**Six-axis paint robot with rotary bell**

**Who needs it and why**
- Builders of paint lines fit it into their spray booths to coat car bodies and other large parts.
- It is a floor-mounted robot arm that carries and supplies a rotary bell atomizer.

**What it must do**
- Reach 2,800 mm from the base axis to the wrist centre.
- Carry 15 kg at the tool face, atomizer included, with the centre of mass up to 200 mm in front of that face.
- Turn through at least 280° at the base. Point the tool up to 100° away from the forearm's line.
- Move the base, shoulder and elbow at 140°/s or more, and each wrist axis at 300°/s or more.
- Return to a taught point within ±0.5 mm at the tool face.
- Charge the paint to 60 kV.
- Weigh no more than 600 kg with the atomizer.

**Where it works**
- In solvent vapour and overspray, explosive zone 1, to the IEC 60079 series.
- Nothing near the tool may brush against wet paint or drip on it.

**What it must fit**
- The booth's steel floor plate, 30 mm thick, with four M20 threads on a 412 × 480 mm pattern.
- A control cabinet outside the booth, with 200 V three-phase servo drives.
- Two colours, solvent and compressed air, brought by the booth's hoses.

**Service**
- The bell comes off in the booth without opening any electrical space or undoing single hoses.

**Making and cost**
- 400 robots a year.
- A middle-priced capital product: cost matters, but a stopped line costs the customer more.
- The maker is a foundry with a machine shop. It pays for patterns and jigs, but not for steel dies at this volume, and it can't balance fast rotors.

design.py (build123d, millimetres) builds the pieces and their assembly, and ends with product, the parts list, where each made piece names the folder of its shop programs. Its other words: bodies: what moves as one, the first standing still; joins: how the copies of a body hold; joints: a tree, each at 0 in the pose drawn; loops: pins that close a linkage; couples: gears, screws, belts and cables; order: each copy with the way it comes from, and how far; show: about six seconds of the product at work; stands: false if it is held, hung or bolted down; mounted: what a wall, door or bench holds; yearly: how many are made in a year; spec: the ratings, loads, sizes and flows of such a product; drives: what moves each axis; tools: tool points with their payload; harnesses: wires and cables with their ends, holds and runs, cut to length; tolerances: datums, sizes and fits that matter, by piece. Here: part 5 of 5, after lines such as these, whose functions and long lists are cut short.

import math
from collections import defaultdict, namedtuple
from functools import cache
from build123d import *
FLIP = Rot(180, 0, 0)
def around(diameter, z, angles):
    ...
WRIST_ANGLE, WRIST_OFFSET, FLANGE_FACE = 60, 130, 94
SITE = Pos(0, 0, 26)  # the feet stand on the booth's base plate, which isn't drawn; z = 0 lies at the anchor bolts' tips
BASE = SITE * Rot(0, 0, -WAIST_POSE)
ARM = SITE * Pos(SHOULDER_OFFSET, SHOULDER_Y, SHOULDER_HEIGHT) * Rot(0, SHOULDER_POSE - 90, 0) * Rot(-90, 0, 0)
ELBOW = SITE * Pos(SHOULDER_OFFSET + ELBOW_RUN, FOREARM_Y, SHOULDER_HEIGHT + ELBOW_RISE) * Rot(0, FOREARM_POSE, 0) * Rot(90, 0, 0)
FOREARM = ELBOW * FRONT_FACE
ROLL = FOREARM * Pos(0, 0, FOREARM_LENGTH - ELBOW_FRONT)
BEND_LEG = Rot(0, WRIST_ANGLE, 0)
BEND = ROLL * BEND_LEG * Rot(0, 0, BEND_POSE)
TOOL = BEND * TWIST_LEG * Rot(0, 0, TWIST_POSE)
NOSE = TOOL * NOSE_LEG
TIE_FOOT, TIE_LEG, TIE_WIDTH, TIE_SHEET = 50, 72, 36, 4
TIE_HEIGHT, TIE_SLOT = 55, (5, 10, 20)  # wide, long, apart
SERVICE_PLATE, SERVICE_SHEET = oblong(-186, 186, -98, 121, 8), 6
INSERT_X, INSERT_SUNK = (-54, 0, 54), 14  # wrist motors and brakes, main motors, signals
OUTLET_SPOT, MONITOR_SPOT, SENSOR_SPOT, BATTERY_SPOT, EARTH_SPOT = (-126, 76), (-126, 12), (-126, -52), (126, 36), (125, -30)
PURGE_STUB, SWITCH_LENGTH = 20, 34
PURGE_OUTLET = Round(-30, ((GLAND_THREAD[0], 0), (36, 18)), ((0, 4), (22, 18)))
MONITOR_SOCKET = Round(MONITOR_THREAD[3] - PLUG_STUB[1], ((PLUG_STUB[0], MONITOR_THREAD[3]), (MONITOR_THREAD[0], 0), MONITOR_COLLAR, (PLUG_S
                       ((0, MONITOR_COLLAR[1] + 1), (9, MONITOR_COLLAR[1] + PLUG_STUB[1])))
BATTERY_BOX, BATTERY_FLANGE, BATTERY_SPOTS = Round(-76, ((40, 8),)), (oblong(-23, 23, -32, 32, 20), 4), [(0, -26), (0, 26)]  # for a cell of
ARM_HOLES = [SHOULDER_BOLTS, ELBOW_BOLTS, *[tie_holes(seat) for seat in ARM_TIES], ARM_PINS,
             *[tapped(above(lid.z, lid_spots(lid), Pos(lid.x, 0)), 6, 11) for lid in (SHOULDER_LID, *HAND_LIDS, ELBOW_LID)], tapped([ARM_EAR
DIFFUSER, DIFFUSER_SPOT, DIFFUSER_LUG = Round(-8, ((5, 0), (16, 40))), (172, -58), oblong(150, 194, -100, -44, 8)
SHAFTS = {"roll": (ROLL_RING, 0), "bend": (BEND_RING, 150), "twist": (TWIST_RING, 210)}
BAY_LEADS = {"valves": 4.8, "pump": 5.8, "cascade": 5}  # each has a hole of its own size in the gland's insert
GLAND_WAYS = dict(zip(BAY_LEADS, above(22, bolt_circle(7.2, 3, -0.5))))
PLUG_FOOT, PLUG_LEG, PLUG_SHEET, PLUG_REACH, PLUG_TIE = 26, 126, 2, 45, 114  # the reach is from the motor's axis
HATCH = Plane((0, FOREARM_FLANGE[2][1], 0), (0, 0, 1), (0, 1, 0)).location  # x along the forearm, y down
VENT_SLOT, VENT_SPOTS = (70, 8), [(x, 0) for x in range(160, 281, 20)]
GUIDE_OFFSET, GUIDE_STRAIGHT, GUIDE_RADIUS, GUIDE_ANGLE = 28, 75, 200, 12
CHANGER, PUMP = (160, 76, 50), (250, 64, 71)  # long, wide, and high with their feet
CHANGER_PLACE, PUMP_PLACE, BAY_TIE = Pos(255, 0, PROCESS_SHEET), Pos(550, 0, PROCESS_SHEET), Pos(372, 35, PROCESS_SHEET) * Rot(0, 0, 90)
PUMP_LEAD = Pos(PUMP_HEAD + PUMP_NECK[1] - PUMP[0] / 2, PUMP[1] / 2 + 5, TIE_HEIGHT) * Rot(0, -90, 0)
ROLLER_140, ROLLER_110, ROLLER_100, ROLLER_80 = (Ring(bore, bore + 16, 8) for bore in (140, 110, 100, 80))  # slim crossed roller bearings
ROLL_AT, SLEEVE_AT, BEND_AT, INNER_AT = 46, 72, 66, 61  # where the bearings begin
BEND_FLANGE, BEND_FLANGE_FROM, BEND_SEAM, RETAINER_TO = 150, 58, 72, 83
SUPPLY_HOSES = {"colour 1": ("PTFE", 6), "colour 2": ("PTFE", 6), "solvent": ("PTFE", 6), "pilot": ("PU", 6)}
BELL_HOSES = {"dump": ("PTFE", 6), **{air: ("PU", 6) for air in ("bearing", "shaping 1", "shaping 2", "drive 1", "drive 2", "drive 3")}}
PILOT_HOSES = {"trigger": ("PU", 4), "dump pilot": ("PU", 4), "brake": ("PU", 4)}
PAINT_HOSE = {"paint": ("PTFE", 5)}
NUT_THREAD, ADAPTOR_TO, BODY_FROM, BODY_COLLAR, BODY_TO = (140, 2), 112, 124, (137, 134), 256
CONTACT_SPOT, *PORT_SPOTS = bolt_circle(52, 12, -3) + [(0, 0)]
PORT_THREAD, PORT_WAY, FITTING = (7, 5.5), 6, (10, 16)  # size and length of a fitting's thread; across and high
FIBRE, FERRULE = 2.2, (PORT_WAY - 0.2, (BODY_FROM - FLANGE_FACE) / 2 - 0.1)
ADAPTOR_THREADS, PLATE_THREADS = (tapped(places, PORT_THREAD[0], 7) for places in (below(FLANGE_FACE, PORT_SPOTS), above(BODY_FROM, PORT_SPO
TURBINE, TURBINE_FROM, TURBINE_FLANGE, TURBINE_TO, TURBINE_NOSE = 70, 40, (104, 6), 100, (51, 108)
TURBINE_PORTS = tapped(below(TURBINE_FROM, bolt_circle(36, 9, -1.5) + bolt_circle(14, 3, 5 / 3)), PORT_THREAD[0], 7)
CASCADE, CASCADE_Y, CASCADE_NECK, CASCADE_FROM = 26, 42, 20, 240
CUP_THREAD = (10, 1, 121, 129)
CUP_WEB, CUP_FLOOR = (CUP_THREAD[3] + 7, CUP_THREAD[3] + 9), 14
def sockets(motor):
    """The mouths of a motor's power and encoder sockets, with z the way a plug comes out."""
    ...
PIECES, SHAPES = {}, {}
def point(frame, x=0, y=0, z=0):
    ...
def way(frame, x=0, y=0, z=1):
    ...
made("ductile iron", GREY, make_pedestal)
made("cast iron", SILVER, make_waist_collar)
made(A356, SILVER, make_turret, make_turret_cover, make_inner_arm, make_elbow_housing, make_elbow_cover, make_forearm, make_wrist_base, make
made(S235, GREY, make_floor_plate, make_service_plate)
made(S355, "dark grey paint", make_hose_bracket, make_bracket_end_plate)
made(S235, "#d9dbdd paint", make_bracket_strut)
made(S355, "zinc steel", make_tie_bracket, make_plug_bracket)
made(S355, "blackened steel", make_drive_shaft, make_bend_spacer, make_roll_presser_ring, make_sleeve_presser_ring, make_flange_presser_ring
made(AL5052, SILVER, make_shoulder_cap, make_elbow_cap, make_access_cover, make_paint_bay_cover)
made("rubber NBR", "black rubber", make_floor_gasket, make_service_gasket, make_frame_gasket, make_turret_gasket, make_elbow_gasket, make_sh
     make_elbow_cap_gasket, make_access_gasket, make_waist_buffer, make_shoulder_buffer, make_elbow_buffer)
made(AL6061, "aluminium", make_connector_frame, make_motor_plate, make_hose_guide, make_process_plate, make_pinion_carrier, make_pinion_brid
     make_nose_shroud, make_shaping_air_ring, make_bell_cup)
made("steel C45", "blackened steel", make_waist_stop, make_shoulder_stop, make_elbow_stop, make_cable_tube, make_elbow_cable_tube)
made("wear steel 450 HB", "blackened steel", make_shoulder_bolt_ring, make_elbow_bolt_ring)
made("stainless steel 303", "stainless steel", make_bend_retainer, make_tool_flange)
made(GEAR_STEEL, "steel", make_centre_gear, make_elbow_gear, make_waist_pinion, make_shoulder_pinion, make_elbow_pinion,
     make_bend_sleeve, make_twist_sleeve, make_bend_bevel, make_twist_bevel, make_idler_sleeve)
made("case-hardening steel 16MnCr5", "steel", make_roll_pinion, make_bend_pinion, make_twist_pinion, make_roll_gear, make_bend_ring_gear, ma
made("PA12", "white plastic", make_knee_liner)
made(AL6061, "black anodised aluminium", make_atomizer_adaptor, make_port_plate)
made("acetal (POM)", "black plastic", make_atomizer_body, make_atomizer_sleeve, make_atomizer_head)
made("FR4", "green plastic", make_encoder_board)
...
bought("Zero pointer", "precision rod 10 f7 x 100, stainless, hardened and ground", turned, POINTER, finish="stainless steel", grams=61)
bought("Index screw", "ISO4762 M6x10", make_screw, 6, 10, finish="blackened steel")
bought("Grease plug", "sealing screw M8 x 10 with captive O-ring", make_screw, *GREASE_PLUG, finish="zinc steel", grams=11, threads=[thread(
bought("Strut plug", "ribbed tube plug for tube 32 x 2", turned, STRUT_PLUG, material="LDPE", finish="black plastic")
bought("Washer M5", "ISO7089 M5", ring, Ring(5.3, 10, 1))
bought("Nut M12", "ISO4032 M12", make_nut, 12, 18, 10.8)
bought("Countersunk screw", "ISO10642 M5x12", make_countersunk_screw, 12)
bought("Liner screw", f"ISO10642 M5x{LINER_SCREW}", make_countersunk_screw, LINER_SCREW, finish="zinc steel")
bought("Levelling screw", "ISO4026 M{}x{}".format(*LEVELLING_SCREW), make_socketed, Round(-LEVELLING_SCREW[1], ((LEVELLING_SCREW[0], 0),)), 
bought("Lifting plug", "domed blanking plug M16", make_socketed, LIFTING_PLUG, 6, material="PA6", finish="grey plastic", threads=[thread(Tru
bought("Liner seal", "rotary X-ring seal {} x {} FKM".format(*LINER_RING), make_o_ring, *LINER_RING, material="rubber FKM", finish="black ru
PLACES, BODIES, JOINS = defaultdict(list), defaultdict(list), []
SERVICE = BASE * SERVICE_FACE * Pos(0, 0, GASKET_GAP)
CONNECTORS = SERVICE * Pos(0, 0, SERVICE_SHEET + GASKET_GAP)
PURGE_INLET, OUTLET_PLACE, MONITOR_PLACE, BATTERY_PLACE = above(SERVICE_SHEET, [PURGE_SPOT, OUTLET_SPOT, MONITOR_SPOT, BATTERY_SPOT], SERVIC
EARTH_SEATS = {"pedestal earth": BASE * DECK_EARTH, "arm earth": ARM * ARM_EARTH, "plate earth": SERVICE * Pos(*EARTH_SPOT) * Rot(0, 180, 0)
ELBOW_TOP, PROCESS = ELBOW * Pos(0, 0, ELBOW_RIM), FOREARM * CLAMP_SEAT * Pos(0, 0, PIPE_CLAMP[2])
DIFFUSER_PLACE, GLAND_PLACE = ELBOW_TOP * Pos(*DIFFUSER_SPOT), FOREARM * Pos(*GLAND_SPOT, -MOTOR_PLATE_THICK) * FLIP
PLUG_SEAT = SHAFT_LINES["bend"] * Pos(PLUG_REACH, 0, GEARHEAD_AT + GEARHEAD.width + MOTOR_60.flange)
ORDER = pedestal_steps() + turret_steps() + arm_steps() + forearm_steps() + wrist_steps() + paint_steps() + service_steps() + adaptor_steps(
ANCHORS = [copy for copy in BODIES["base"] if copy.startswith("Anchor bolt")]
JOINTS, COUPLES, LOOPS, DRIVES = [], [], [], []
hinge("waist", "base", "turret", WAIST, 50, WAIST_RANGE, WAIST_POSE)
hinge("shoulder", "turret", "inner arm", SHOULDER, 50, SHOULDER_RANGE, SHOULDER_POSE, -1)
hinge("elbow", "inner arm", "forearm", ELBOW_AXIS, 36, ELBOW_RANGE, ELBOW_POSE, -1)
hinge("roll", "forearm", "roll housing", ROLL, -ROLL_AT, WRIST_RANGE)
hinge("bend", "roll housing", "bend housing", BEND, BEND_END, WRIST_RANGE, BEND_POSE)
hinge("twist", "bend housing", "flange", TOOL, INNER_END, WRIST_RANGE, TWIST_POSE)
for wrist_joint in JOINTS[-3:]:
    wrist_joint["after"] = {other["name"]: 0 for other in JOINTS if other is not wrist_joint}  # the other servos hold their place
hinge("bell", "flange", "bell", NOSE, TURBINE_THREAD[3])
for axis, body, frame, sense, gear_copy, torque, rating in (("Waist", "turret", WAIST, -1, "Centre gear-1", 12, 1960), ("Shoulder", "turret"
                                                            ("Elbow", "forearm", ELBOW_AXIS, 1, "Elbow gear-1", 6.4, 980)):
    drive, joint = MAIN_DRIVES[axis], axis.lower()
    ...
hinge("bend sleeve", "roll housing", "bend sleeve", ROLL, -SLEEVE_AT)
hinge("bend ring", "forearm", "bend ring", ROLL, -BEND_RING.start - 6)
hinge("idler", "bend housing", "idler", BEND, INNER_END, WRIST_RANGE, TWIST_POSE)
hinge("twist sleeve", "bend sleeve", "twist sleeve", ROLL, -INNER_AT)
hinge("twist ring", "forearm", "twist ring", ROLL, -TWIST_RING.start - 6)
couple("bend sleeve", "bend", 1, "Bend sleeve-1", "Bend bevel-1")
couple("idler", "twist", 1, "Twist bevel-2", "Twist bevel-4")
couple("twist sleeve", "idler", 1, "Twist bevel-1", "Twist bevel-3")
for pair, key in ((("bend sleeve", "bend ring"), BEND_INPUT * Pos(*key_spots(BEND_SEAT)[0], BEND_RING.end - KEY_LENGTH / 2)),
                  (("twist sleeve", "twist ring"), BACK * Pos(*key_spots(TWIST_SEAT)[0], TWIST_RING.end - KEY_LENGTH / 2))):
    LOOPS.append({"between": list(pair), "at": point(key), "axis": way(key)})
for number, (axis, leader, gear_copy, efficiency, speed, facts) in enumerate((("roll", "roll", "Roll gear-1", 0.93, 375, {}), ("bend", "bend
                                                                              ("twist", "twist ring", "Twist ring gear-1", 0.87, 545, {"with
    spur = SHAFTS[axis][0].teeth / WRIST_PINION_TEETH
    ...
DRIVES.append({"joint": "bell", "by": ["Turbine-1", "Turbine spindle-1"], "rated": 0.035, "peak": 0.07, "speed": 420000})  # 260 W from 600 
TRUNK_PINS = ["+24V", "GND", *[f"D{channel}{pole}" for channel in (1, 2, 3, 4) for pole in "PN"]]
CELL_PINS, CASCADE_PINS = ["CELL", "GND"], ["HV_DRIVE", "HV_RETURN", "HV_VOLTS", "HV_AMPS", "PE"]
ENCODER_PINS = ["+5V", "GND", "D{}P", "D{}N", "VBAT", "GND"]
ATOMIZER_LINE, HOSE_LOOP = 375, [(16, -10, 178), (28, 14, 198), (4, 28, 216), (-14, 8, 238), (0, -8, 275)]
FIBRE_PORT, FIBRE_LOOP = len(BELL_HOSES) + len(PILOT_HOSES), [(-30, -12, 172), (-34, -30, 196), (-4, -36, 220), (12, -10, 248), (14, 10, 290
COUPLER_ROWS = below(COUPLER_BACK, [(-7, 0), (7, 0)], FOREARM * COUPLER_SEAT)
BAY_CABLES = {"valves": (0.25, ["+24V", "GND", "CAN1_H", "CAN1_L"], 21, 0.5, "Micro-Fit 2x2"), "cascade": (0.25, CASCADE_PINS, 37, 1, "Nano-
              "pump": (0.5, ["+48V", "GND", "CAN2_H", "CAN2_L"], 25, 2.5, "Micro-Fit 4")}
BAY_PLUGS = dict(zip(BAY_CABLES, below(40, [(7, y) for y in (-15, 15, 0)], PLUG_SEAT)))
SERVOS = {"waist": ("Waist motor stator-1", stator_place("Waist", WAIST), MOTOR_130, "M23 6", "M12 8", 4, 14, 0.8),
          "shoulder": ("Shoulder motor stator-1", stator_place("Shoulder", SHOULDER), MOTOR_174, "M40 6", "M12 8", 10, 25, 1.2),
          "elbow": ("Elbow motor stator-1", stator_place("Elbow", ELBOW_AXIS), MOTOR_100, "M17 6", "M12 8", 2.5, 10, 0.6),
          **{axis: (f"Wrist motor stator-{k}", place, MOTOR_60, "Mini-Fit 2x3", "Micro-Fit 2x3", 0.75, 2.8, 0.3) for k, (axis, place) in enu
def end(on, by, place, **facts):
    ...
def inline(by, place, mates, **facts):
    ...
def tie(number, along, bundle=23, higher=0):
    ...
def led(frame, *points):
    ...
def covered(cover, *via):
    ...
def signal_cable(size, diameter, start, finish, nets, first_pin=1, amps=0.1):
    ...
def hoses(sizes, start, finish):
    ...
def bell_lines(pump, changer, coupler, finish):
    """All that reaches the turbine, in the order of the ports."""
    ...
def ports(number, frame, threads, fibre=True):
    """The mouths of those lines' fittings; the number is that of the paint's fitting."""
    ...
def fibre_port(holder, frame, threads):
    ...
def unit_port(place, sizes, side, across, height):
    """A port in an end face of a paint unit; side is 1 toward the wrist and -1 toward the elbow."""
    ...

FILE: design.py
def main_harness():
    panel = [CONNECTORS * Pos(x, 0, -SERVICE_SHEET - 4) * FLIP for x in INSERT_X]
    ends = {"wrist power": end("Wrist socket-1", "heavy-duty 41", panel[0], amps=10, keyed="coding pins"), "power": end("Power socket-1", "heavy-duty 14", panel[1], amps=40),
            "signals": end("Signal socket-1", "heavy-duty 41", panel[2], amps=10, keyed="coding pins"),
            "battery": end("Battery box-1", "M8 4", BATTERY_PLACE * Pos(0, 0, BATTERY_BOX.start) * FLIP),
            "purge inlet": end("Purge valve-1", "fitting", PURGE_INLET * Pos(0, 0, -PURGE_STUB) * FLIP),
            "diffuser": end("Purge diffuser-1", "fitting", DIFFUSER_PLACE * around(DIFFUSER.outer[1][0], 32, [165])[0]),
            "turret board": {"board": "Encoder board-1", "ref": "J1"}, "elbow board": {"board": "Encoder board-2", "ref": "J1"}}
    wires = []
    for k, ((name, seat), pin, size) in enumerate(zip(EARTH_SEATS.items(), ("power.13", "wrist power.41", "power.14"), (4, 2.5, 4)), 1):
        ends[name] = {"on": f"Screw M5x8-{k}", "by": "ring M5", "at": point(seat), "out": way(seat, 1, 0, 0), "row": way(seat)}
        wires.append(["PE", pin, f"{name}.1", f"{size} mm2 green-yellow flex"])
    for k, (axis, (stator, place, motor, plug, _, size, amps, brake)) in enumerate(SERVOS.items()):
        ends[axis] = end(stator, plug, place * sockets(motor)[0], keyed=f"plug and socket are labelled {axis}")
        leads = [("U", size, "brown", amps), ("V", size, "black", amps), ("W", size, "grey", amps), ("PE", size, "green-yellow", 0), ("BRAKE+", 0.5, "red", brake), ("BRAKE-", 0.5, "white", brake)]
        pins = [f"{'wrist power' if axis in SHAFTS else 'power'}.{4 * (k % 3) + pin}" for pin in (1, 2, 3, 4)] + [f"wrist power.{21 + 2 * k + pin}" for pin in (0, 1)]
        wires += [["PE" if net == "PE" else f"{axis.upper()}_{net}", pins[pin], f"{axis}.{pin + 1}", f"{mm2} mm2 {colour} flex", load] for pin, (net, mm2, colour, load) in enumerate(leads)]
    wires += [[net, f"battery.{2 * k + pin}", f"{board} board.{len(TRUNK_PINS) + pin}", f"AWG26 {colour} flex", 0.001]
              for k, board in enumerate(("turret", "elbow")) for pin, (net, colour) in enumerate(zip(CELL_PINS, ("blue", "black")), 1)]
    cables = [signal_cable(0.14, 5.8, "signals", f"{board} board", [f"{board.upper()}_{net}>{net}" if net[0] == "D" else net for net in TRUNK_PINS], pin) for board, pin in (("turret", 1), ("elbow", 11))]
    for unit, (size, nets, pin, amps, plug) in BAY_CABLES.items():
        ends[unit] = inline(plug, BAY_PLUGS[unit] * Rot(0, 180, 0), f"Forearm {unit}.plug")
        cables.append(signal_cable(size, BAY_LEADS[unit], "signals", unit, nets, pin, amps))
    cables += hoses({"purge": ("PU", 8)}, "purge inlet", "diffuser")
    holds = {"waist tie": tie(1, (0, 0, 1), 31), "shoulder tie": tie(2, (0, 0, 1)), "lower tie": tie(3, (0, 1, 0)), "upper tie": tie(4, (0, 1, 0)), "elbow tie": tie(5, (0, 0, 1)),
             "turret fork": {"at": point(SITE, -90, -165, 825), "along": [0.87, 0, 0.5]},
             "plug tie": {"tie": "Plug bracket-1", "at": point(PLUG_SEAT, 6.2, 0, PLUG_TIE), "along": way(FOREARM)}}
    runs = [["power", 660, *led(BASE, (-110, 0, 70), (20, 0, 55), (65, 0, 105), (10, 0, 220), (0, 0, 350)), "waist tie"],
            ["signals", 670, *led(BASE, (-110, -80, 75), (10, -110, 65), (35, -55, 120), (-10, -19, 220), (-12, -15, 350)), "waist tie"],
            ["wrist power", 670, *led(BASE, (-110, 80, 75), (10, 110, 65), (35, 55, 120), (-8, 19, 220), (-14, 14, 350)), "waist tie"],
            ["battery", 680, *led(BASE, (-80, -160, 130), (50, -150, 115), (60, -65, 145), (8, -22, 220), (0, -22, 350)), "waist tie"],
            ["power", 200, *led(BASE, (-160, -20, 90), (-190, -45, 70), (-232, -88, 85)), "plate earth"],
            ["power", 380, *led(BASE, (-150, 25, 140), (-135, 120, 140), (-95, 150, 150), (-110, 60, 168)), "pedestal earth"],
            ["purge inlet", 700, *led(BASE, (-190, 50, 190), (-150, 45, 150), (-85, 30, 95), (-30, 8, 135), (-24, 0, 220), (-24, 0, 350)), "waist tie"],
            covered("sleeve", "waist tie", 260, *led(SITE, (-12, -45, 500), (0, -115, 512), (32, -125, 515)), "waist"),
            covered("braid", "waist tie", 530, *led(SITE, (-17, -3, 475), (-50, -28, 530), (-140, -70, 600), (-158, -120, 720)), "turret fork"),
            covered("sleeve", "turret fork", 335, *led(SITE, (20, -205, 855), (115, -200, 815)), "shoulder"),
            ["turret fork", 220, *led(SITE, (-45, -135, 865), (-70, -70, 888)), "turret board"],
            covered("ties", "turret fork", 210, *led(SITE, (0, -135, 842)), "shoulder tie"),
            ["shoulder tie", 810, *led(ARM, (0, 0, -100), (0, 0, 20), (70, -5, 115), (250, -25, 125)), "lower tie"],
            covered("ties", "lower tie", 405, "upper tie"),
            ["lower tie", 185, *led(ARM, (540, -20, 100), (575, 5, 78)), "arm earth"],
            ["upper tie", 725, *led(ARM, (1120, -25, 80), (1290, -5, 72), (1350, 0, -10), (1350, 0, -100)), "elbow tie"],
            covered("sleeve", "elbow tie", 140, *led(ELBOW, (12, -25, 122), (-8, -60, 128)), "elbow"),
            ["elbow tie", 220, *led(ELBOW, (15, 15, 135), (35, 52, 125)), "elbow board"],
            covered("sleeve", "elbow tie", 195, *led(ELBOW, (35, -5, 112), (70, -8, 80), (95, -8, 38)), "roll"),
            covered("sleeve", "elbow tie", 240, *led(ELBOW, (35, 15, 118), (75, 70, 90), (92, 103, 35)), "bend"),
            covered("sleeve", "elbow tie", 325, *led(ELBOW, (35, 20, 125), (80, 90, 80), (92, 118, 10), (100, 108, -25)), "twist"),
            ["elbow tie", 210, *led(ELBOW, (45, -20, 140), (100, -40, 130)), "diffuser"],
            covered("spiral", "elbow tie", 265, *led(ELBOW, (35, 12, 140), (70, 70, 85)), "plug tie"),
            *[["plug tie", length, unit] for unit, length in zip(BAY_CABLES, (69, 70, 67))]]
    return {"name": "Arm", "after": "@service plate", "ends": ends, "holds": holds, "runs": runs, "wires": wires, "cables": cables}


def bay_lead(unit, copy, place, runs, **holds):
    """A lead that is potted into its unit. Its plug's housing goes on after it has passed the gland."""
    size, nets, _, amps, plug = BAY_CABLES[unit]
    return {"name": f"Forearm {unit}", "after": "Hose coupler-1", "runs": [["plug", 88, "gland"], *runs], "cables": [signal_cable(size, BAY_LEADS[unit], "plug", unit, nets, amps=amps)],
            "ends": {"plug": inline(plug, BAY_PLUGS[unit], f"Arm.{unit}", fitted_in_place=True), unit: end(copy, "lead", place)},
            "holds": {"gland": {"by": "Cable gland-1", "at": point(GLAND_PLACE * GLAND_WAYS[unit]), "along": way(GLAND_PLACE)}, **holds}}


def wrist_lines():
    """The cascade's lead, and the hoses and the fibre that run with it through the wrist."""
    runs = [["gland", 168, "hose tie"],
            covered("ties", "airs", 110, *led(FOREARM, (-20, -8, 85)), "hose tie"),
            covered("spiral", "pilots", 240, *led(FOREARM, (0, 58, 100), (0, 24, 62)), "hose tie"),
            ["paint", 55, "paint tie", 400, *led(FOREARM, (33, 65, 320), (33, 65, 180), (25, 58, 120), (14, 25, 75)), "hose tie"],
            ["hose tie", 1126, *led(FOREARM, (0, -GUIDE_OFFSET, 240), (0, -GUIDE_OFFSET, 640)), *led(ROLL, (0, 0, -250), (0, 0, -45)), *led(BEND, (0, 0, 45), (0, 0, 85)), "flange fork"],
            ["flange fork", 54, "adaptor"],
            ["flange fork", 79, "cascade"]]
    holds = {"hose tie": tie(6, (0, 1, 0), -22 - 2 * TIE_SHEET), "paint tie": tie(7, (0, 1, 0), -5 - 2 * TIE_SHEET), "flange fork": {"at": point(TOOL, z=24), "along": way(TOOL), "body": "flange"}}
    lines = bay_lead("cascade", "Cascade socket-1", TOOL * Pos(*CONTACT_SPOT, FLANGE_FACE) * FLIP, runs, **holds)
    lines["ends"] |= {"airs": end("Hose coupler-1", "fitting", COUPLER_ROWS[1], pitch=11), "adaptor": ports(1, TOOL, ADAPTOR_THREADS),
                      "pilots": end("Colour changer-1", "fitting", unit_port(CHANGER_PLACE, CHANGER, -1, 0, 43), pitch=12),
                      "paint": end("Paint pump-1", "fitting", unit_port(PUMP_PLACE, PUMP, -1, 24, TIE_HEIGHT))}
    lines["cables"][:0] = bell_lines("paint", "pilots", "airs", "adaptor")
    return lines


def encoder_lead(axis, board, channel, length, points, **holds):
    stator, place, motor, _, plug, *_ = SERVOS[axis]
    label = f"plug and socket are labelled {axis}"
    return {"name": f"{axis.capitalize()} encoder", "after": "@wrist drives",
            "ends": {"board": {"board": f"Encoder board-{board}", "ref": f"J{channel + 1}", "keyed": label}, "encoder": end(stator, plug, place * sockets(motor)[1], keyed=label)},
            "holds": holds, "runs": [["board", length, *points, "encoder"]], "cables": [signal_cable(0.14, 4.6, "board", "encoder", [net.format(channel) for net in ENCODER_PINS])]}


HARNESSES = [main_harness(), wrist_lines(),
             bay_lead("valves", "Colour changer-1", unit_port(CHANGER_PLACE, CHANGER, -1, 31, 22), [["gland", 238, *led(FOREARM, (10, -32, 45), (26, 2, 95)), "valves"]]),
             bay_lead("pump", "Paint pump-1", PROCESS * PUMP_PLACE * PUMP_LEAD, [["gland", 455, *led(FOREARM, (12, -38, 45), (34, -4, 95), (42, 50, 160), (36, 70, 250)), "tie", 160, "pump"]],
                      tie=tie(7, (0, 1, 0), -6 - 2 * TIE_SHEET, 6)),
             encoder_lead("waist", 1, 1, 210, [*led(SITE, (-80, -70, 865), (0, -55, 860)), "tie", 425, *led(SITE, (115, -60, 760), (115, -100, 620), (65, -125, 565))], tie=tie(2, (0, 1, 0), -5 - 2 * TIE_SHEET)),
             encoder_lead("shoulder", 1, 2, 440, led(SITE, (-25, -90, 880), (70, -180, 860), (110, -234, 765))),
             encoder_lead("elbow", 2, 1, 350, led(ELBOW, (0, 65, 130), (15, 20, 200), (20, -45, 190), (-15, -64, 175))),
             encoder_lead("roll", 2, 2, 260, led(ELBOW, (45, 55, 115), (50, 10, 100), (70, 5, 45))),
             encoder_lead("bend", 2, 3, 165, led(ELBOW, (55, 105, 80), (90, 105, 45))),
             encoder_lead("twist", 2, 4, 275, led(ELBOW, (30, 125, 80), (55, 145, 40), (75, 122, -25))),
             {"name": "Purge monitor", "after": "@service plate", "runs": [["socket", 105, "pressure"], ["socket", 100, "flow"]],
              "cables": [signal_cable(0.25, 3.5, "socket", switch, [f"{switch.upper()}_{pole}" for pole in "AB"], pin, 0.01) for switch, pin in (("pressure", 1), ("flow", 3))],
              "ends": {"socket": end("Monitor socket-1", "M12 4", MONITOR_PLACE * Pos(0, 0, MONITOR_SOCKET.start) * FLIP),
                       "pressure": end("Pressure switch-1", "M8 4", SERVICE * Pos(*SENSOR_SPOT, -SWITCH_LENGTH) * FLIP),
                       "flow": end("Purge outlet-1", "M8 3", OUTLET_PLACE * Pos(0, 0, PURGE_OUTLET.start) * FLIP)}},
             {"name": "Paint supply", "after": "Hose coupler-1", "runs": [["coupler", 135, "changer"]], "cables": hoses(SUPPLY_HOSES, "coupler", "changer"),
              "ends": {"coupler": end("Hose coupler-1", "fitting", COUPLER_ROWS[0], pitch=19), "changer": end("Colour changer-1", "fitting", unit_port(CHANGER_PLACE, CHANGER, -1, -10, 22), pitch=13)}},
             {"name": "Pump feed", "after": "Paint pump-1", "runs": [["changer", 105, "pump"]], "cables": hoses(PAINT_HOSE, "changer", "pump"),
              "ends": {"changer": end("Colour changer-1", "fitting", unit_port(CHANGER_PLACE, CHANGER, 1, 0, 26)),
                       "pump": end("Paint pump-1", "fitting", unit_port(PUMP_PLACE, PUMP, -1, -24, TIE_HEIGHT))}},
             {"name": "Atomizer hoses", "after": "@port plate", "runs": [covered("ties", "plate", ATOMIZER_LINE, *led(TOOL, *HOSE_LOOP, (0, 0, 380), (0, 0, 425)), "turbine")],
              "cables": hoses(BELL_HOSES | PILOT_HOSES | PAINT_HOSE, "plate", "turbine"),
              "ends": {"plate": ports(2, TOOL, PLATE_THREADS, fibre=False), "turbine": ports(3, NOSE, TURBINE_PORTS, fibre=False)}},
             {"name": "Speed fibre", "after": "@port plate", "runs": [["ferrule", ATOMIZER_LINE, *led(TOOL, *FIBRE_LOOP), "collet"]],
              "cables": [{"kind": "fibre", "d": FIBRE, "from": "ferrule", "to": "collet"}],
              "ends": {"ferrule": fibre_port("Fibre ferrule-2", TOOL, PLATE_THREADS), "collet": fibre_port("Fibre collet-1", NOSE, TURBINE_PORTS)}},
             {"name": "Cascade lead", "after": "@port plate", "runs": [["plug", 210, *led(TOOL, (-5, -42, 155), (-42, -22, 170), (-40, 25, 188)), "cascade"]],
              "cables": [signal_cable(0.25, 4, "plug", "cascade", CASCADE_PINS, amps=1)],
              "ends": {"plug": end("Cascade plug-1", "solder", TOOL * Pos(*CONTACT_SPOT, BODY_FROM), pitch=1.3), "cascade": end("Cascade-1", "lead", TOOL * Pos(0, CASCADE_Y, CASCADE_FROM) * FLIP)}}]

@cache
def piece(name):
    return SHAPES[name]()


if __name__ == "__main__":
    assembly = Compound(children=[
        PLACES["Pedestal"][0] * piece("Pedestal"),  # Pedestal-1
        PLACES["Waist stop"][0] * piece("Waist stop"),  # Waist stop-1
        *[place * piece("Screw M12x55") for place in PLACES["Screw M12x55"]],  # Screw M12x55
        *[place * piece("Waist buffer") for place in PLACES["Waist buffer"]],  # Waist buffer
        *[place * piece("Earth lock washer") for place in PLACES["Earth lock washer"]],  # Earth lock washer
        *[place * piece("Screw M5x8") for place in PLACES["Screw M5x8"]],  # Screw M5x8
        PLACES["Waist collar"][0] * piece("Waist collar"),  # Waist collar-1
        PLACES["Waist reducer case"][0] * piece("Waist reducer case"),  # Waist reducer case-1
        PLACES["Waist reducer output"][0] * piece("Waist reducer output"),  # Waist reducer output-1
        PLACES["Waist reducer input"][0] * piece("Waist reducer input"),  # Waist reducer input-1
        *[place * piece("Centre gear") for place in PLACES["Centre gear"]],  # Centre gear
        *[place * piece("Screw M6x20") for place in PLACES["Screw M6x20"]],  # Screw M6x20
        *[place * piece("Cable tube") for place in PLACES["Cable tube"]],  # Cable tube
        *[place * piece("O-ring 75x2") for place in PLACES["O-ring 75x2"]],  # O-ring 75x2
        *[place * piece("Screw M4x10") for place in PLACES["Screw M4x10"]],  # Screw M4x10
        *[place * piece("Diamond pin 10x20") for place in PLACES["Diamond pin 10x20"]],  # Diamond pin 10x20
        *[place * piece("Screw M16x55") for place in PLACES["Screw M16x55"]],  # Screw M16x55
        *[place * piece("Lip seal 75") for place in PLACES["Lip seal 75"]],  # Lip seal 75
        *[place * piece("Grease plug") for place in PLACES["Grease plug"]],  # Grease plug
        *[place * piece("Tie bracket") for place in PLACES["Tie bracket"]],  # Tie bracket
        *[place * piece("Screw M5x12") for place in PLACES["Screw M5x12"]],  # Screw M5x12
        PLACES["Waist motor stator"][0] * piece("Waist motor stator"),  # Waist motor stator-1
        PLACES["Waist motor rotor"][0] * piece("Waist motor rotor"),  # Waist motor rotor-1
        PLACES["Key 8x7x40"][0] * piece("Key 8x7x40"),  # Key 8x7x40-1
        PLACES["Waist pinion"][0] * piece("Waist pinion"),  # Waist pinion-1
        *[place * piece("Set screw M5x8") for place in PLACES["Set screw M5x8"]],  # Set screw M5x8
        *[place * piece("Screw M8x25") for place in PLACES["Screw M8x25"]],  # Screw M8x25
        *[place * piece("Index screw") for place in PLACES["Index screw"]],  # Index screw
        PLACES["Turret"][0] * piece("Turret"),  # Turret-1
        *[place * piece("Screw M12x60") for place in PLACES["Screw M12x60"]],  # Screw M12x60
        *[place * piece("Screw M16x50") for place in PLACES["Screw M16x50"]],  # Screw M16x50
        PLACES["Zero pointer"][0] * piece("Zero pointer"),  # Zero pointer-1
        PLACES["Shoulder reducer case"][0] * piece("Shoulder reducer case"),  # Shoulder reducer case-1
        PLACES["Shoulder reducer output"][0] * piece("Shoulder reducer output"),  # Shoulder reducer output-1
        PLACES["Shoulder reducer input"][0] * piece("Shoulder reducer input"),  # Shoulder reducer input-1
        PLACES["Shoulder stop"][0] * piece("Shoulder stop"),  # Shoulder stop-1
        *[place * piece("Screw M12x70") for place in PLACES["Screw M12x70"]],  # Screw M12x70
        PLACES["Shoulder motor stator"][0] * piece("Shoulder motor stator"),  # Shoulder motor stator-1
        PLACES["Shoulder motor rotor"][0] * piece("Shoulder motor rotor"),  # Shoulder motor rotor-1
        PLACES["Key 10x8x40"][0] * piece("Key 10x8x40"),  # Key 10x8x40-1
        PLACES["Shoulder pinion"][0] * piece("Shoulder pinion"),  # Shoulder pinion-1
        *[place * piece("Screw M12x40") for place in PLACES["Screw M12x40"]],  # Screw M12x40
        *[place * piece("Board spacer") for place in PLACES["Board spacer"]],  # Board spacer
        *[place * piece("Encoder board") for place in PLACES["Encoder board"]],  # Encoder board
        *[place * piece("Screw M3x16") for place in PLACES["Screw M3x16"]],  # Screw M3x16
        *[place * piece("Lifting plug") for place in PLACES["Lifting plug"]],  # Lifting plug
        PLACES["Relief valve"][0] * piece("Relief valve"),  # Relief valve-1
        PLACES["Test port"][0] * piece("Test port"),  # Test port-1
        PLACES["Inner arm"][0] * piece("Inner arm"),  # Inner arm-1
        *[place * piece("Shoulder buffer") for place in PLACES["Shoulder buffer"]],  # Shoulder buffer
        *[place * piece("Elbow buffer") for place in PLACES["Elbow buffer"]],  # Elbow buffer
        PLACES["Shoulder bolt ring"][0] * piece("Shoulder bolt ring"),  # Shoulder bolt ring-1
        PLACES["Elbow housing"][0] * piece("Elbow housing"),  # Elbow housing-1
        PLACES["Purge diffuser"][0] * piece("Purge diffuser"),  # Purge diffuser-1
        PLACES["Elbow reducer case"][0] * piece("Elbow reducer case"),  # Elbow reducer case-1
        PLACES["Elbow reducer output"][0] * piece("Elbow reducer output"),  # Elbow reducer output-1
        PLACES["Elbow reducer input"][0] * piece("Elbow reducer input"),  # Elbow reducer input-1
        PLACES["Elbow gear"][0] * piece("Elbow gear"),  # Elbow gear-1
        PLACES["Elbow cable tube"][0] * piece("Elbow cable tube"),  # Elbow cable tube-1
        PLACES["O-ring 55x2"][0] * piece("O-ring 55x2"),  # O-ring 55x2-1
        PLACES["Elbow stop"][0] * piece("Elbow stop"),  # Elbow stop-1
        *[place * piece("Screw M8x45") for place in PLACES["Screw M8x45"]],  # Screw M8x45
        *[place * piece("Screw M8x35") for place in PLACES["Screw M8x35"]],  # Screw M8x35
        PLACES["Lip seal 55"][0] * piece("Lip seal 55"),  # Lip seal 55-1
        PLACES["Elbow motor stator"][0] * piece("Elbow motor stator"),  # Elbow motor stator-1
        PLACES["Elbow motor rotor"][0] * piece("Elbow motor rotor"),  # Elbow motor rotor-1
        PLACES["Key 6x6x28"][0] * piece("Key 6x6x28"),  # Key 6x6x28-1
        PLACES["Elbow pinion"][0] * piece("Elbow pinion"),  # Elbow pinion-1
        *[place * piece("Screw M8x22") for place in PLACES["Screw M8x22"]],  # Screw M8x22
        PLACES["Elbow bolt ring"][0] * piece("Elbow bolt ring"),  # Elbow bolt ring-1
        PLACES["Motor plate"][0] * piece("Motor plate"),  # Motor plate-1
        PLACES["Cable gland"][0] * piece("Cable gland"),  # Cable gland-1
        *[place * piece("Lock nut") for place in PLACES["Lock nut"]],  # Lock nut
        PLACES["Roll gearhead case"][0] * piece("Roll gearhead case"),  # Roll gearhead case-1
        PLACES["Roll gearhead output"][0] * piece("Roll gearhead output"),  # Roll gearhead output-1
        PLACES["Roll gearhead input"][0] * piece("Roll gearhead input"),  # Roll gearhead input-1
        *[place * piece("Wrist motor stator") for place in PLACES["Wrist motor stator"]],  # Wrist motor stator
        *[place * piece("Wrist motor rotor") for place in PLACES["Wrist motor rotor"]],  # Wrist motor rotor
        *[place * piece("Screw M4x16") for place in PLACES["Screw M4x16"]],  # Screw M4x16
        PLACES["Bend gearhead case"][0] * piece("Bend gearhead case"),  # Bend gearhead case-1
        PLACES["Bend gearhead output"][0] * piece("Bend gearhead output"),  # Bend gearhead output-1
        PLACES["Bend gearhead input"][0] * piece("Bend gearhead input"),  # Bend gearhead input-1
        PLACES["Plug bracket"][0] * piece("Plug bracket"),  # Plug bracket-1
        PLACES["Twist gearhead case"][0] * piece("Twist gearhead case"),  # Twist gearhead case-1
        PLACES["Twist gearhead output"][0] * piece("Twist gearhead output"),  # Twist gearhead output-1
        PLACES["Twist gearhead input"][0] * piece("Twist gearhead input"),  # Twist gearhead input-1
        *[place * piece("Screw M5x16") for place in PLACES["Screw M5x16"]],  # Screw M5x16
        *[place * piece("Screw M6x16") for place in PLACES["Screw M6x16"]],  # Screw M6x16
        PLACES["Dowel 6x20"][0] * piece("Dowel 6x20"),  # Dowel 6x20-1
        PLACES["Diamond pin 6x20"][0] * piece("Diamond pin 6x20"),  # Diamond pin 6x20-1
        PLACES["Forearm"][0] * piece("Forearm"),  # Forearm-1
        *[place * piece("Screw M8x30") for place in PLACES["Screw M8x30"]],  # Screw M8x30
        PLACES["Dowel 6x30"][0] * piece("Dowel 6x30"),  # Dowel 6x30-1
        PLACES["Diamond pin 6x30"][0] * piece("Diamond pin 6x30"),  # Diamond pin 6x30-1
        PLACES["Wrist base"][0] * piece("Wrist base"),  # Wrist base-1
        PLACES["Crossed roller 140 inner"][0] * piece("Crossed roller 140 inner"),  # Crossed roller 140 inner-1
        PLACES["Crossed roller 140 outer"][0] * piece("Crossed roller 140 outer"),  # Crossed roller 140 outer-1
        PLACES["Roll presser ring"][0] * piece("Roll presser ring"),  # Roll presser ring-1
        PLACES["Lip seal 146"][0] * piece("Lip seal 146"),  # Lip seal 146-1
        PLACES["Roll housing"][0] * piece("Roll housing"),  # Roll housing-1
        PLACES["Wear sleeve 146"][0] * piece("Wear sleeve 146"),  # Wear sleeve 146-1
        *[place * piece("Knee liner") for place in PLACES["Knee liner"]],  # Knee liner
        *[place * piece("Liner seal") for place in PLACES["Liner seal"]],  # Liner seal
        *[place * piece("Liner screw") for place in PLACES["Liner screw"]],  # Liner screw
        PLACES["Roll gear"][0] * piece("Roll gear"),  # Roll gear-1
        PLACES["Crossed roller 100 inner"][0] * piece("Crossed roller 100 inner"),  # Crossed roller 100 inner-1
        PLACES["Crossed roller 100 outer"][0] * piece("Crossed roller 100 outer"),  # Crossed roller 100 outer-1
        PLACES["Sleeve presser ring"][0] * piece("Sleeve presser ring"),  # Sleeve presser ring-1
        PLACES["Shim 105"][0] * piece("Shim 105"),  # Shim 105-1
        PLACES["Bend sleeve"][0] * piece("Bend sleeve"),  # Bend sleeve-1
        PLACES["Bend spacer"][0] * piece("Bend spacer"),  # Bend spacer-1
        PLACES["Bend ring gear"][0] * piece("Bend ring gear"),  # Bend ring gear-1
        *[place * piece("Dowel 4x10") for place in PLACES["Dowel 4x10"]],  # Dowel 4x10
        PLACES["Retaining ring 89x97"][0] * piece("Retaining ring 89x97"),  # Retaining ring 89x97-1
        *[place * piece("Crossed roller 80 inner") for place in PLACES["Crossed roller 80 inner"]],  # Crossed roller 80 inner
        *[place * piece("Crossed roller 80 outer") for place in PLACES["Crossed roller 80 outer"]],  # Crossed roller 80 outer
        *[place * piece("Flange presser ring") for place in PLACES["Flange presser ring"]],  # Flange presser ring
        PLACES["Twist sleeve"][0] * piece("Twist sleeve"),  # Twist sleeve-1
        *[place * piece("Shim 86") for place in PLACES["Shim 86"]],  # Shim 86
        *[place * piece("Twist bevel") for place in PLACES["Twist bevel"]],  # Twist bevel
        *[place * piece("Dowel 4x8") for place in PLACES["Dowel 4x8"]],  # Dowel 4x8
        PLACES["Twist ring gear"][0] * piece("Twist ring gear"),  # Twist ring gear-1
        *[place * piece("Dowel 6x10") for place in PLACES["Dowel 6x10"]],  # Dowel 6x10
        PLACES["Retaining ring 79x87"][0] * piece("Retaining ring 79x87"),  # Retaining ring 79x87-1
        *[place * piece("Screw M4x30") for place in PLACES["Screw M4x30"]],  # Screw M4x30
        PLACES["Bend bevel"][0] * piece("Bend bevel"),  # Bend bevel-1
        PLACES["Idler sleeve"][0] * piece("Idler sleeve"),  # Idler sleeve-1
        PLACES["Crossed roller 110 inner"][0] * piece("Crossed roller 110 inner"),  # Crossed roller 110 inner-1
        PLACES["Crossed roller 110 outer"][0] * piece("Crossed roller 110 outer"),  # Crossed roller 110 outer-1
        PLACES["Bend retainer"][0] * piece("Bend retainer"),  # Bend retainer-1
        PLACES["Lip seal 116"][0] * piece("Lip seal 116"),  # Lip seal 116-1
        *[place * piece("Screw M4x12") for place in PLACES["Screw M4x12"]],  # Screw M4x12
        PLACES["Shim 115"][0] * piece("Shim 115"),  # Shim 115-1
        PLACES["Bend housing"][0] * piece("Bend housing"),  # Bend housing-1
        PLACES["Wear sleeve 116"][0] * piece("Wear sleeve 116"),  # Wear sleeve 116-1
        *[place * piece("Countersunk screw") for place in PLACES["Countersunk screw"]],  # Countersunk screw
        PLACES["Flange cartridge"][0] * piece("Flange cartridge"),  # Flange cartridge-1
        PLACES["Lip seal 86"][0] * piece("Lip seal 86"),  # Lip seal 86-1
        PLACES["Tool flange"][0] * piece("Tool flange"),  # Tool flange-1
        PLACES["Pinion carrier"][0] * piece("Pinion carrier"),  # Pinion carrier-1
        PLACES["Bearing 61815 inner"][0] * piece("Bearing 61815 inner"),  # Bearing 61815 inner-1
        PLACES["Bearing 61815 outer"][0] * piece("Bearing 61815 outer"),  # Bearing 61815 outer-1
        PLACES["Dowel 6x16"][0] * piece("Dowel 6x16"),  # Dowel 6x16-1
        PLACES["Diamond pin 6x16"][0] * piece("Diamond pin 6x16"),  # Diamond pin 6x16-1
        PLACES["Pinion bridge"][0] * piece("Pinion bridge"),  # Pinion bridge-1
        *[place * piece("Bearing 61804 inner") for place in PLACES["Bearing 61804 inner"]],  # Bearing 61804 inner
        *[place * piece("Bearing 61804 outer") for place in PLACES["Bearing 61804 outer"]],  # Bearing 61804 outer
        *[place * piece("Retaining ring 28.5x33.7") for place in PLACES["Retaining ring 28.5x33.7"]],  # Retaining ring 28.5x33.7
        PLACES["Roll pinion"][0] * piece("Roll pinion"),  # Roll pinion-1
        *[place * piece("Retaining ring 19.2x22.7") for place in PLACES["Retaining ring 19.2x22.7"]],  # Retaining ring 19.2x22.7
        *[place * piece("Needle bearing") for place in PLACES["Needle bearing"]],  # Needle bearing
        PLACES["Bend pinion"][0] * piece("Bend pinion"),  # Bend pinion-1
        PLACES["Twist pinion"][0] * piece("Twist pinion"),  # Twist pinion-1
        *[place * piece("Screw M5x35") for place in PLACES["Screw M5x35"]],  # Screw M5x35
        *[place * piece("Key 5x5x25") for place in PLACES["Key 5x5x25"]],  # Key 5x5x25
        *[place * piece("Shaft coupling") for place in PLACES["Shaft coupling"]],  # Shaft coupling
        *[place * piece("Drive shaft") for place in PLACES["Drive shaft"]],  # Drive shaft
        *[place * piece("Spline coupling") for place in PLACES["Spline coupling"]],  # Spline coupling
        PLACES["Hose guide"][0] * piece("Hose guide"),  # Hose guide-1
        *[place * piece("Pipe clamp") for place in PLACES["Pipe clamp"]],  # Pipe clamp
        PLACES["Process plate"][0] * piece("Process plate"),  # Process plate-1
        *[place * piece("Screw M6x80") for place in PLACES["Screw M6x80"]],  # Screw M6x80
        *[place * piece("Screw M5x10") for place in PLACES["Screw M5x10"]],  # Screw M5x10
        PLACES["Colour changer"][0] * piece("Colour changer"),  # Colour changer-1
        PLACES["Paint pump"][0] * piece("Paint pump"),  # Paint pump-1
        PLACES["Hose coupler"][0] * piece("Hose coupler"),  # Hose coupler-1
        PLACES["Service plate"][0] * piece("Service plate"),  # Service plate-1
        PLACES["Frame gasket"][0] * piece("Frame gasket"),  # Frame gasket-1
        PLACES["Connector frame"][0] * piece("Connector frame"),  # Connector frame-1
        *[place * piece("Screw M6x35") for place in PLACES["Screw M6x35"]],  # Screw M6x35
        PLACES["Wrist socket"][0] * piece("Wrist socket"),  # Wrist socket-1
        PLACES["Power socket"][0] * piece("Power socket"),  # Power socket-1
        PLACES["Signal socket"][0] * piece("Signal socket"),  # Signal socket-1
        PLACES["Purge valve"][0] * piece("Purge valve"),  # Purge valve-1
        PLACES["Nut M12"][0] * piece("Nut M12"),  # Nut M12-1
        PLACES["Monitor socket"][0] * piece("Monitor socket"),  # Monitor socket-1
        PLACES["Socket nut"][0] * piece("Socket nut"),  # Socket nut-1
        PLACES["Purge outlet"][0] * piece("Purge outlet"),  # Purge outlet-1
        PLACES["Battery box"][0] * piece("Battery box"),  # Battery box-1
        PLACES["Pressure switch"][0] * piece("Pressure switch"),  # Pressure switch-1
        PLACES["Service gasket"][0] * piece("Service gasket"),  # Service gasket-1
        PLACES["Diamond pin 4x12"][0] * piece("Diamond pin 4x12"),  # Diamond pin 4x12-1
        PLACES["Atomizer adaptor"][0] * piece("Atomizer adaptor"),  # Atomizer adaptor-1
        PLACES["Cascade socket"][0] * piece("Cascade socket"),  # Cascade socket-1
        *[place * piece("Hose fitting 6") for place in PLACES["Hose fitting 6"]],  # Hose fitting 6
        *[place * piece("Hose fitting 4") for place in PLACES["Hose fitting 4"]],  # Hose fitting 4
        *[place * piece("Fibre ferrule") for place in PLACES["Fibre ferrule"]],  # Fibre ferrule
        *[place * piece("Hose fitting 5") for place in PLACES["Hose fitting 5"]],  # Hose fitting 5
        *[place * piece("O-ring 7.5x1.5") for place in PLACES["O-ring 7.5x1.5"]],  # O-ring 7.5x1.5
        *[place * piece("Dowel 4x24") for place in PLACES["Dowel 4x24"]],  # Dowel 4x24
        PLACES["Cascade"][0] * piece("Cascade"),  # Cascade-1
        *[place * piece("O-ring 22x2.5") for place in PLACES["O-ring 22x2.5"]],  # O-ring 22x2.5
        PLACES["Atomizer head"][0] * piece("Atomizer head"),  # Atomizer head-1
        PLACES["Damping resistor"][0] * piece("Damping resistor"),  # Damping resistor-1
        PLACES["Atomizer body"][0] * piece("Atomizer body"),  # Atomizer body-1
        PLACES["Atomizer sleeve"][0] * piece("Atomizer sleeve"),  # Atomizer sleeve-1
        *[place * piece("Washer M5") for place in PLACES["Washer M5"]],  # Washer M5
        *[place * piece("Screw M5x25") for place in PLACES["Screw M5x25"]],  # Screw M5x25
        PLACES["Port plate"][0] * piece("Port plate"),  # Port plate-1
        PLACES["Cascade plug"][0] * piece("Cascade plug"),  # Cascade plug-1
        PLACES["Turbine"][0] * piece("Turbine"),  # Turbine-1
        PLACES["Turbine spindle"][0] * piece("Turbine spindle"),  # Turbine spindle-1
        PLACES["Fibre collet"][0] * piece("Fibre collet"),  # Fibre collet-1
        PLACES["O-ring 48x2"][0] * piece("O-ring 48x2"),  # O-ring 48x2-1
        PLACES["Nose shroud"][0] * piece("Nose shroud"),  # Nose shroud-1
        PLACES["Shaping air ring"][0] * piece("Shaping air ring"),  # Shaping air ring-1
        PLACES["Bell cup"][0] * piece("Bell cup"),  # Bell cup-1
        PLACES["Paint bay cover"][0] * piece("Paint bay cover"),  # Paint bay cover-1
        PLACES["Turret gasket"][0] * piece("Turret gasket"),  # Turret gasket-1
        PLACES["Turret cover"][0] * piece("Turret cover"),  # Turret cover-1
        PLACES["Elbow gasket"][0] * piece("Elbow gasket"),  # Elbow gasket-1
        PLACES["Elbow cover"][0] * piece("Elbow cover"),  # Elbow cover-1
        PLACES["Shoulder cap gasket"][0] * piece("Shoulder cap gasket"),  # Shoulder cap gasket-1
        PLACES["Shoulder cap"][0] * piece("Shoulder cap"),  # Shoulder cap-1
        *[place * piece("Screw M6x12") for place in PLACES["Screw M6x12"]],  # Screw M6x12
        PLACES["Elbow cap gasket"][0] * piece("Elbow cap gasket"),  # Elbow cap gasket-1
        PLACES["Elbow cap"][0] * piece("Elbow cap"),  # Elbow cap-1
        *[place * piece("Access gasket") for place in PLACES["Access gasket"]],  # Access gasket
        *[place * piece("Access cover") for place in PLACES["Access cover"]],  # Access cover
        PLACES["Floor gasket"][0] * piece("Floor gasket"),  # Floor gasket-1
        PLACES["Floor plate"][0] * piece("Floor plate"),  # Floor plate-1
        PLACES["Hose bracket"][0] * piece("Hose bracket"),  # Hose bracket-1
        PLACES["Bracket end plate"][0] * piece("Bracket end plate"),  # Bracket end plate-1
        PLACES["Bracket strut"][0] * piece("Bracket strut"),  # Bracket strut-1
        *[place * piece("Strut plug") for place in PLACES["Strut plug"]],  # Strut plug
        *[place * piece("Screw M10x20") for place in PLACES["Screw M10x20"]],  # Screw M10x20
        *[place * piece("Levelling screw") for place in PLACES["Levelling screw"]],  # Levelling screw
        *[place * piece("Anchor bolt") for place in PLACES["Anchor bolt"]],  # Anchor bolt
        *[place * piece("Anchor washer") for place in PLACES["Anchor washer"]],  # Anchor washer
    ])

product = {
    "name": "Six-axis paint robot with rotary bell",
    "yearly": 400,
    "pieces": PIECES,
    "bodies": dict(BODIES),
    "joins": JOINS,
    "joints": JOINTS,
    "loops": LOOPS,
    "couples": COUPLES,
    "drives": DRIVES,
    "tools": [{"on": "Tool flange-1", "at": point(TOOL, z=FLANGE_FACE), "payload_kg": 15}],
    "harnesses": HARNESSES,
    # The bend bearing's shoulder and the face under its retainer are turned in one chucking, and set the retainer's gap.
    "tolerances": {"Roll housing": {"features": [{"at": point(BEND_LEG, 0, radius, z), "place": 0.05}
                                                 for radius, z in ((ROLLER_110.outside / 2 - 1, BEND_AT), (BEND_FLANGE / 2 - 2, BEND_SEAM))]}},
    "order": ORDER,
    "stands": False,
    "mounted": ["Pedestal-1", *ANCHORS],
    "show": [{"move": {"waist": -60, "shoulder": 18, "elbow": -6, "roll": -35, "bend": 30, "twist": 20, "bell": 720}, "seconds": 1.3},
             {"move": {"waist": 35, "shoulder": 10, "elbow": 12, "roll": 40, "bend": -60, "twist": -25, "bell": 1800}, "seconds": 1.6},
             {"move": {"waist": -45, "shoulder": -4, "elbow": 38, "roll": -30, "bend": 50, "twist": 90, "bell": 2880}, "seconds": 1.4},
             {"move": {"waist": -130, "shoulder": -28, "elbow": -8, "roll": 90, "bend": -110, "twist": 180, "bell": 3960}, "seconds": 1.4},
             {"move": {"waist": 0, "shoulder": 0, "elbow": 0, "roll": 0, "bend": 0, "twist": 0, "bell": 5040}, "seconds": 1.5}],
    "spec": {"grams": 536000, "volts": 200,
             "flows": [{"of": "air", "bar": 0.02, "in": point(DIFFUSER_PLACE, z=50), "out": point(OUTLET_PLACE, 20, 0, PURGE_OUTLET.start)},
                       {"of": "air", "in": point(NOSE, z=TURBINE_FROM - FITTING[1] - 4), "out": point(FOREARM * HATCH, *VENT_SPOTS[0])},
                       {"of": "paint", "in": point(NOSE, z=CUP_THREAD[2]), "out": point(NOSE, z=CUP_WEB[1] + 1)}]},
}
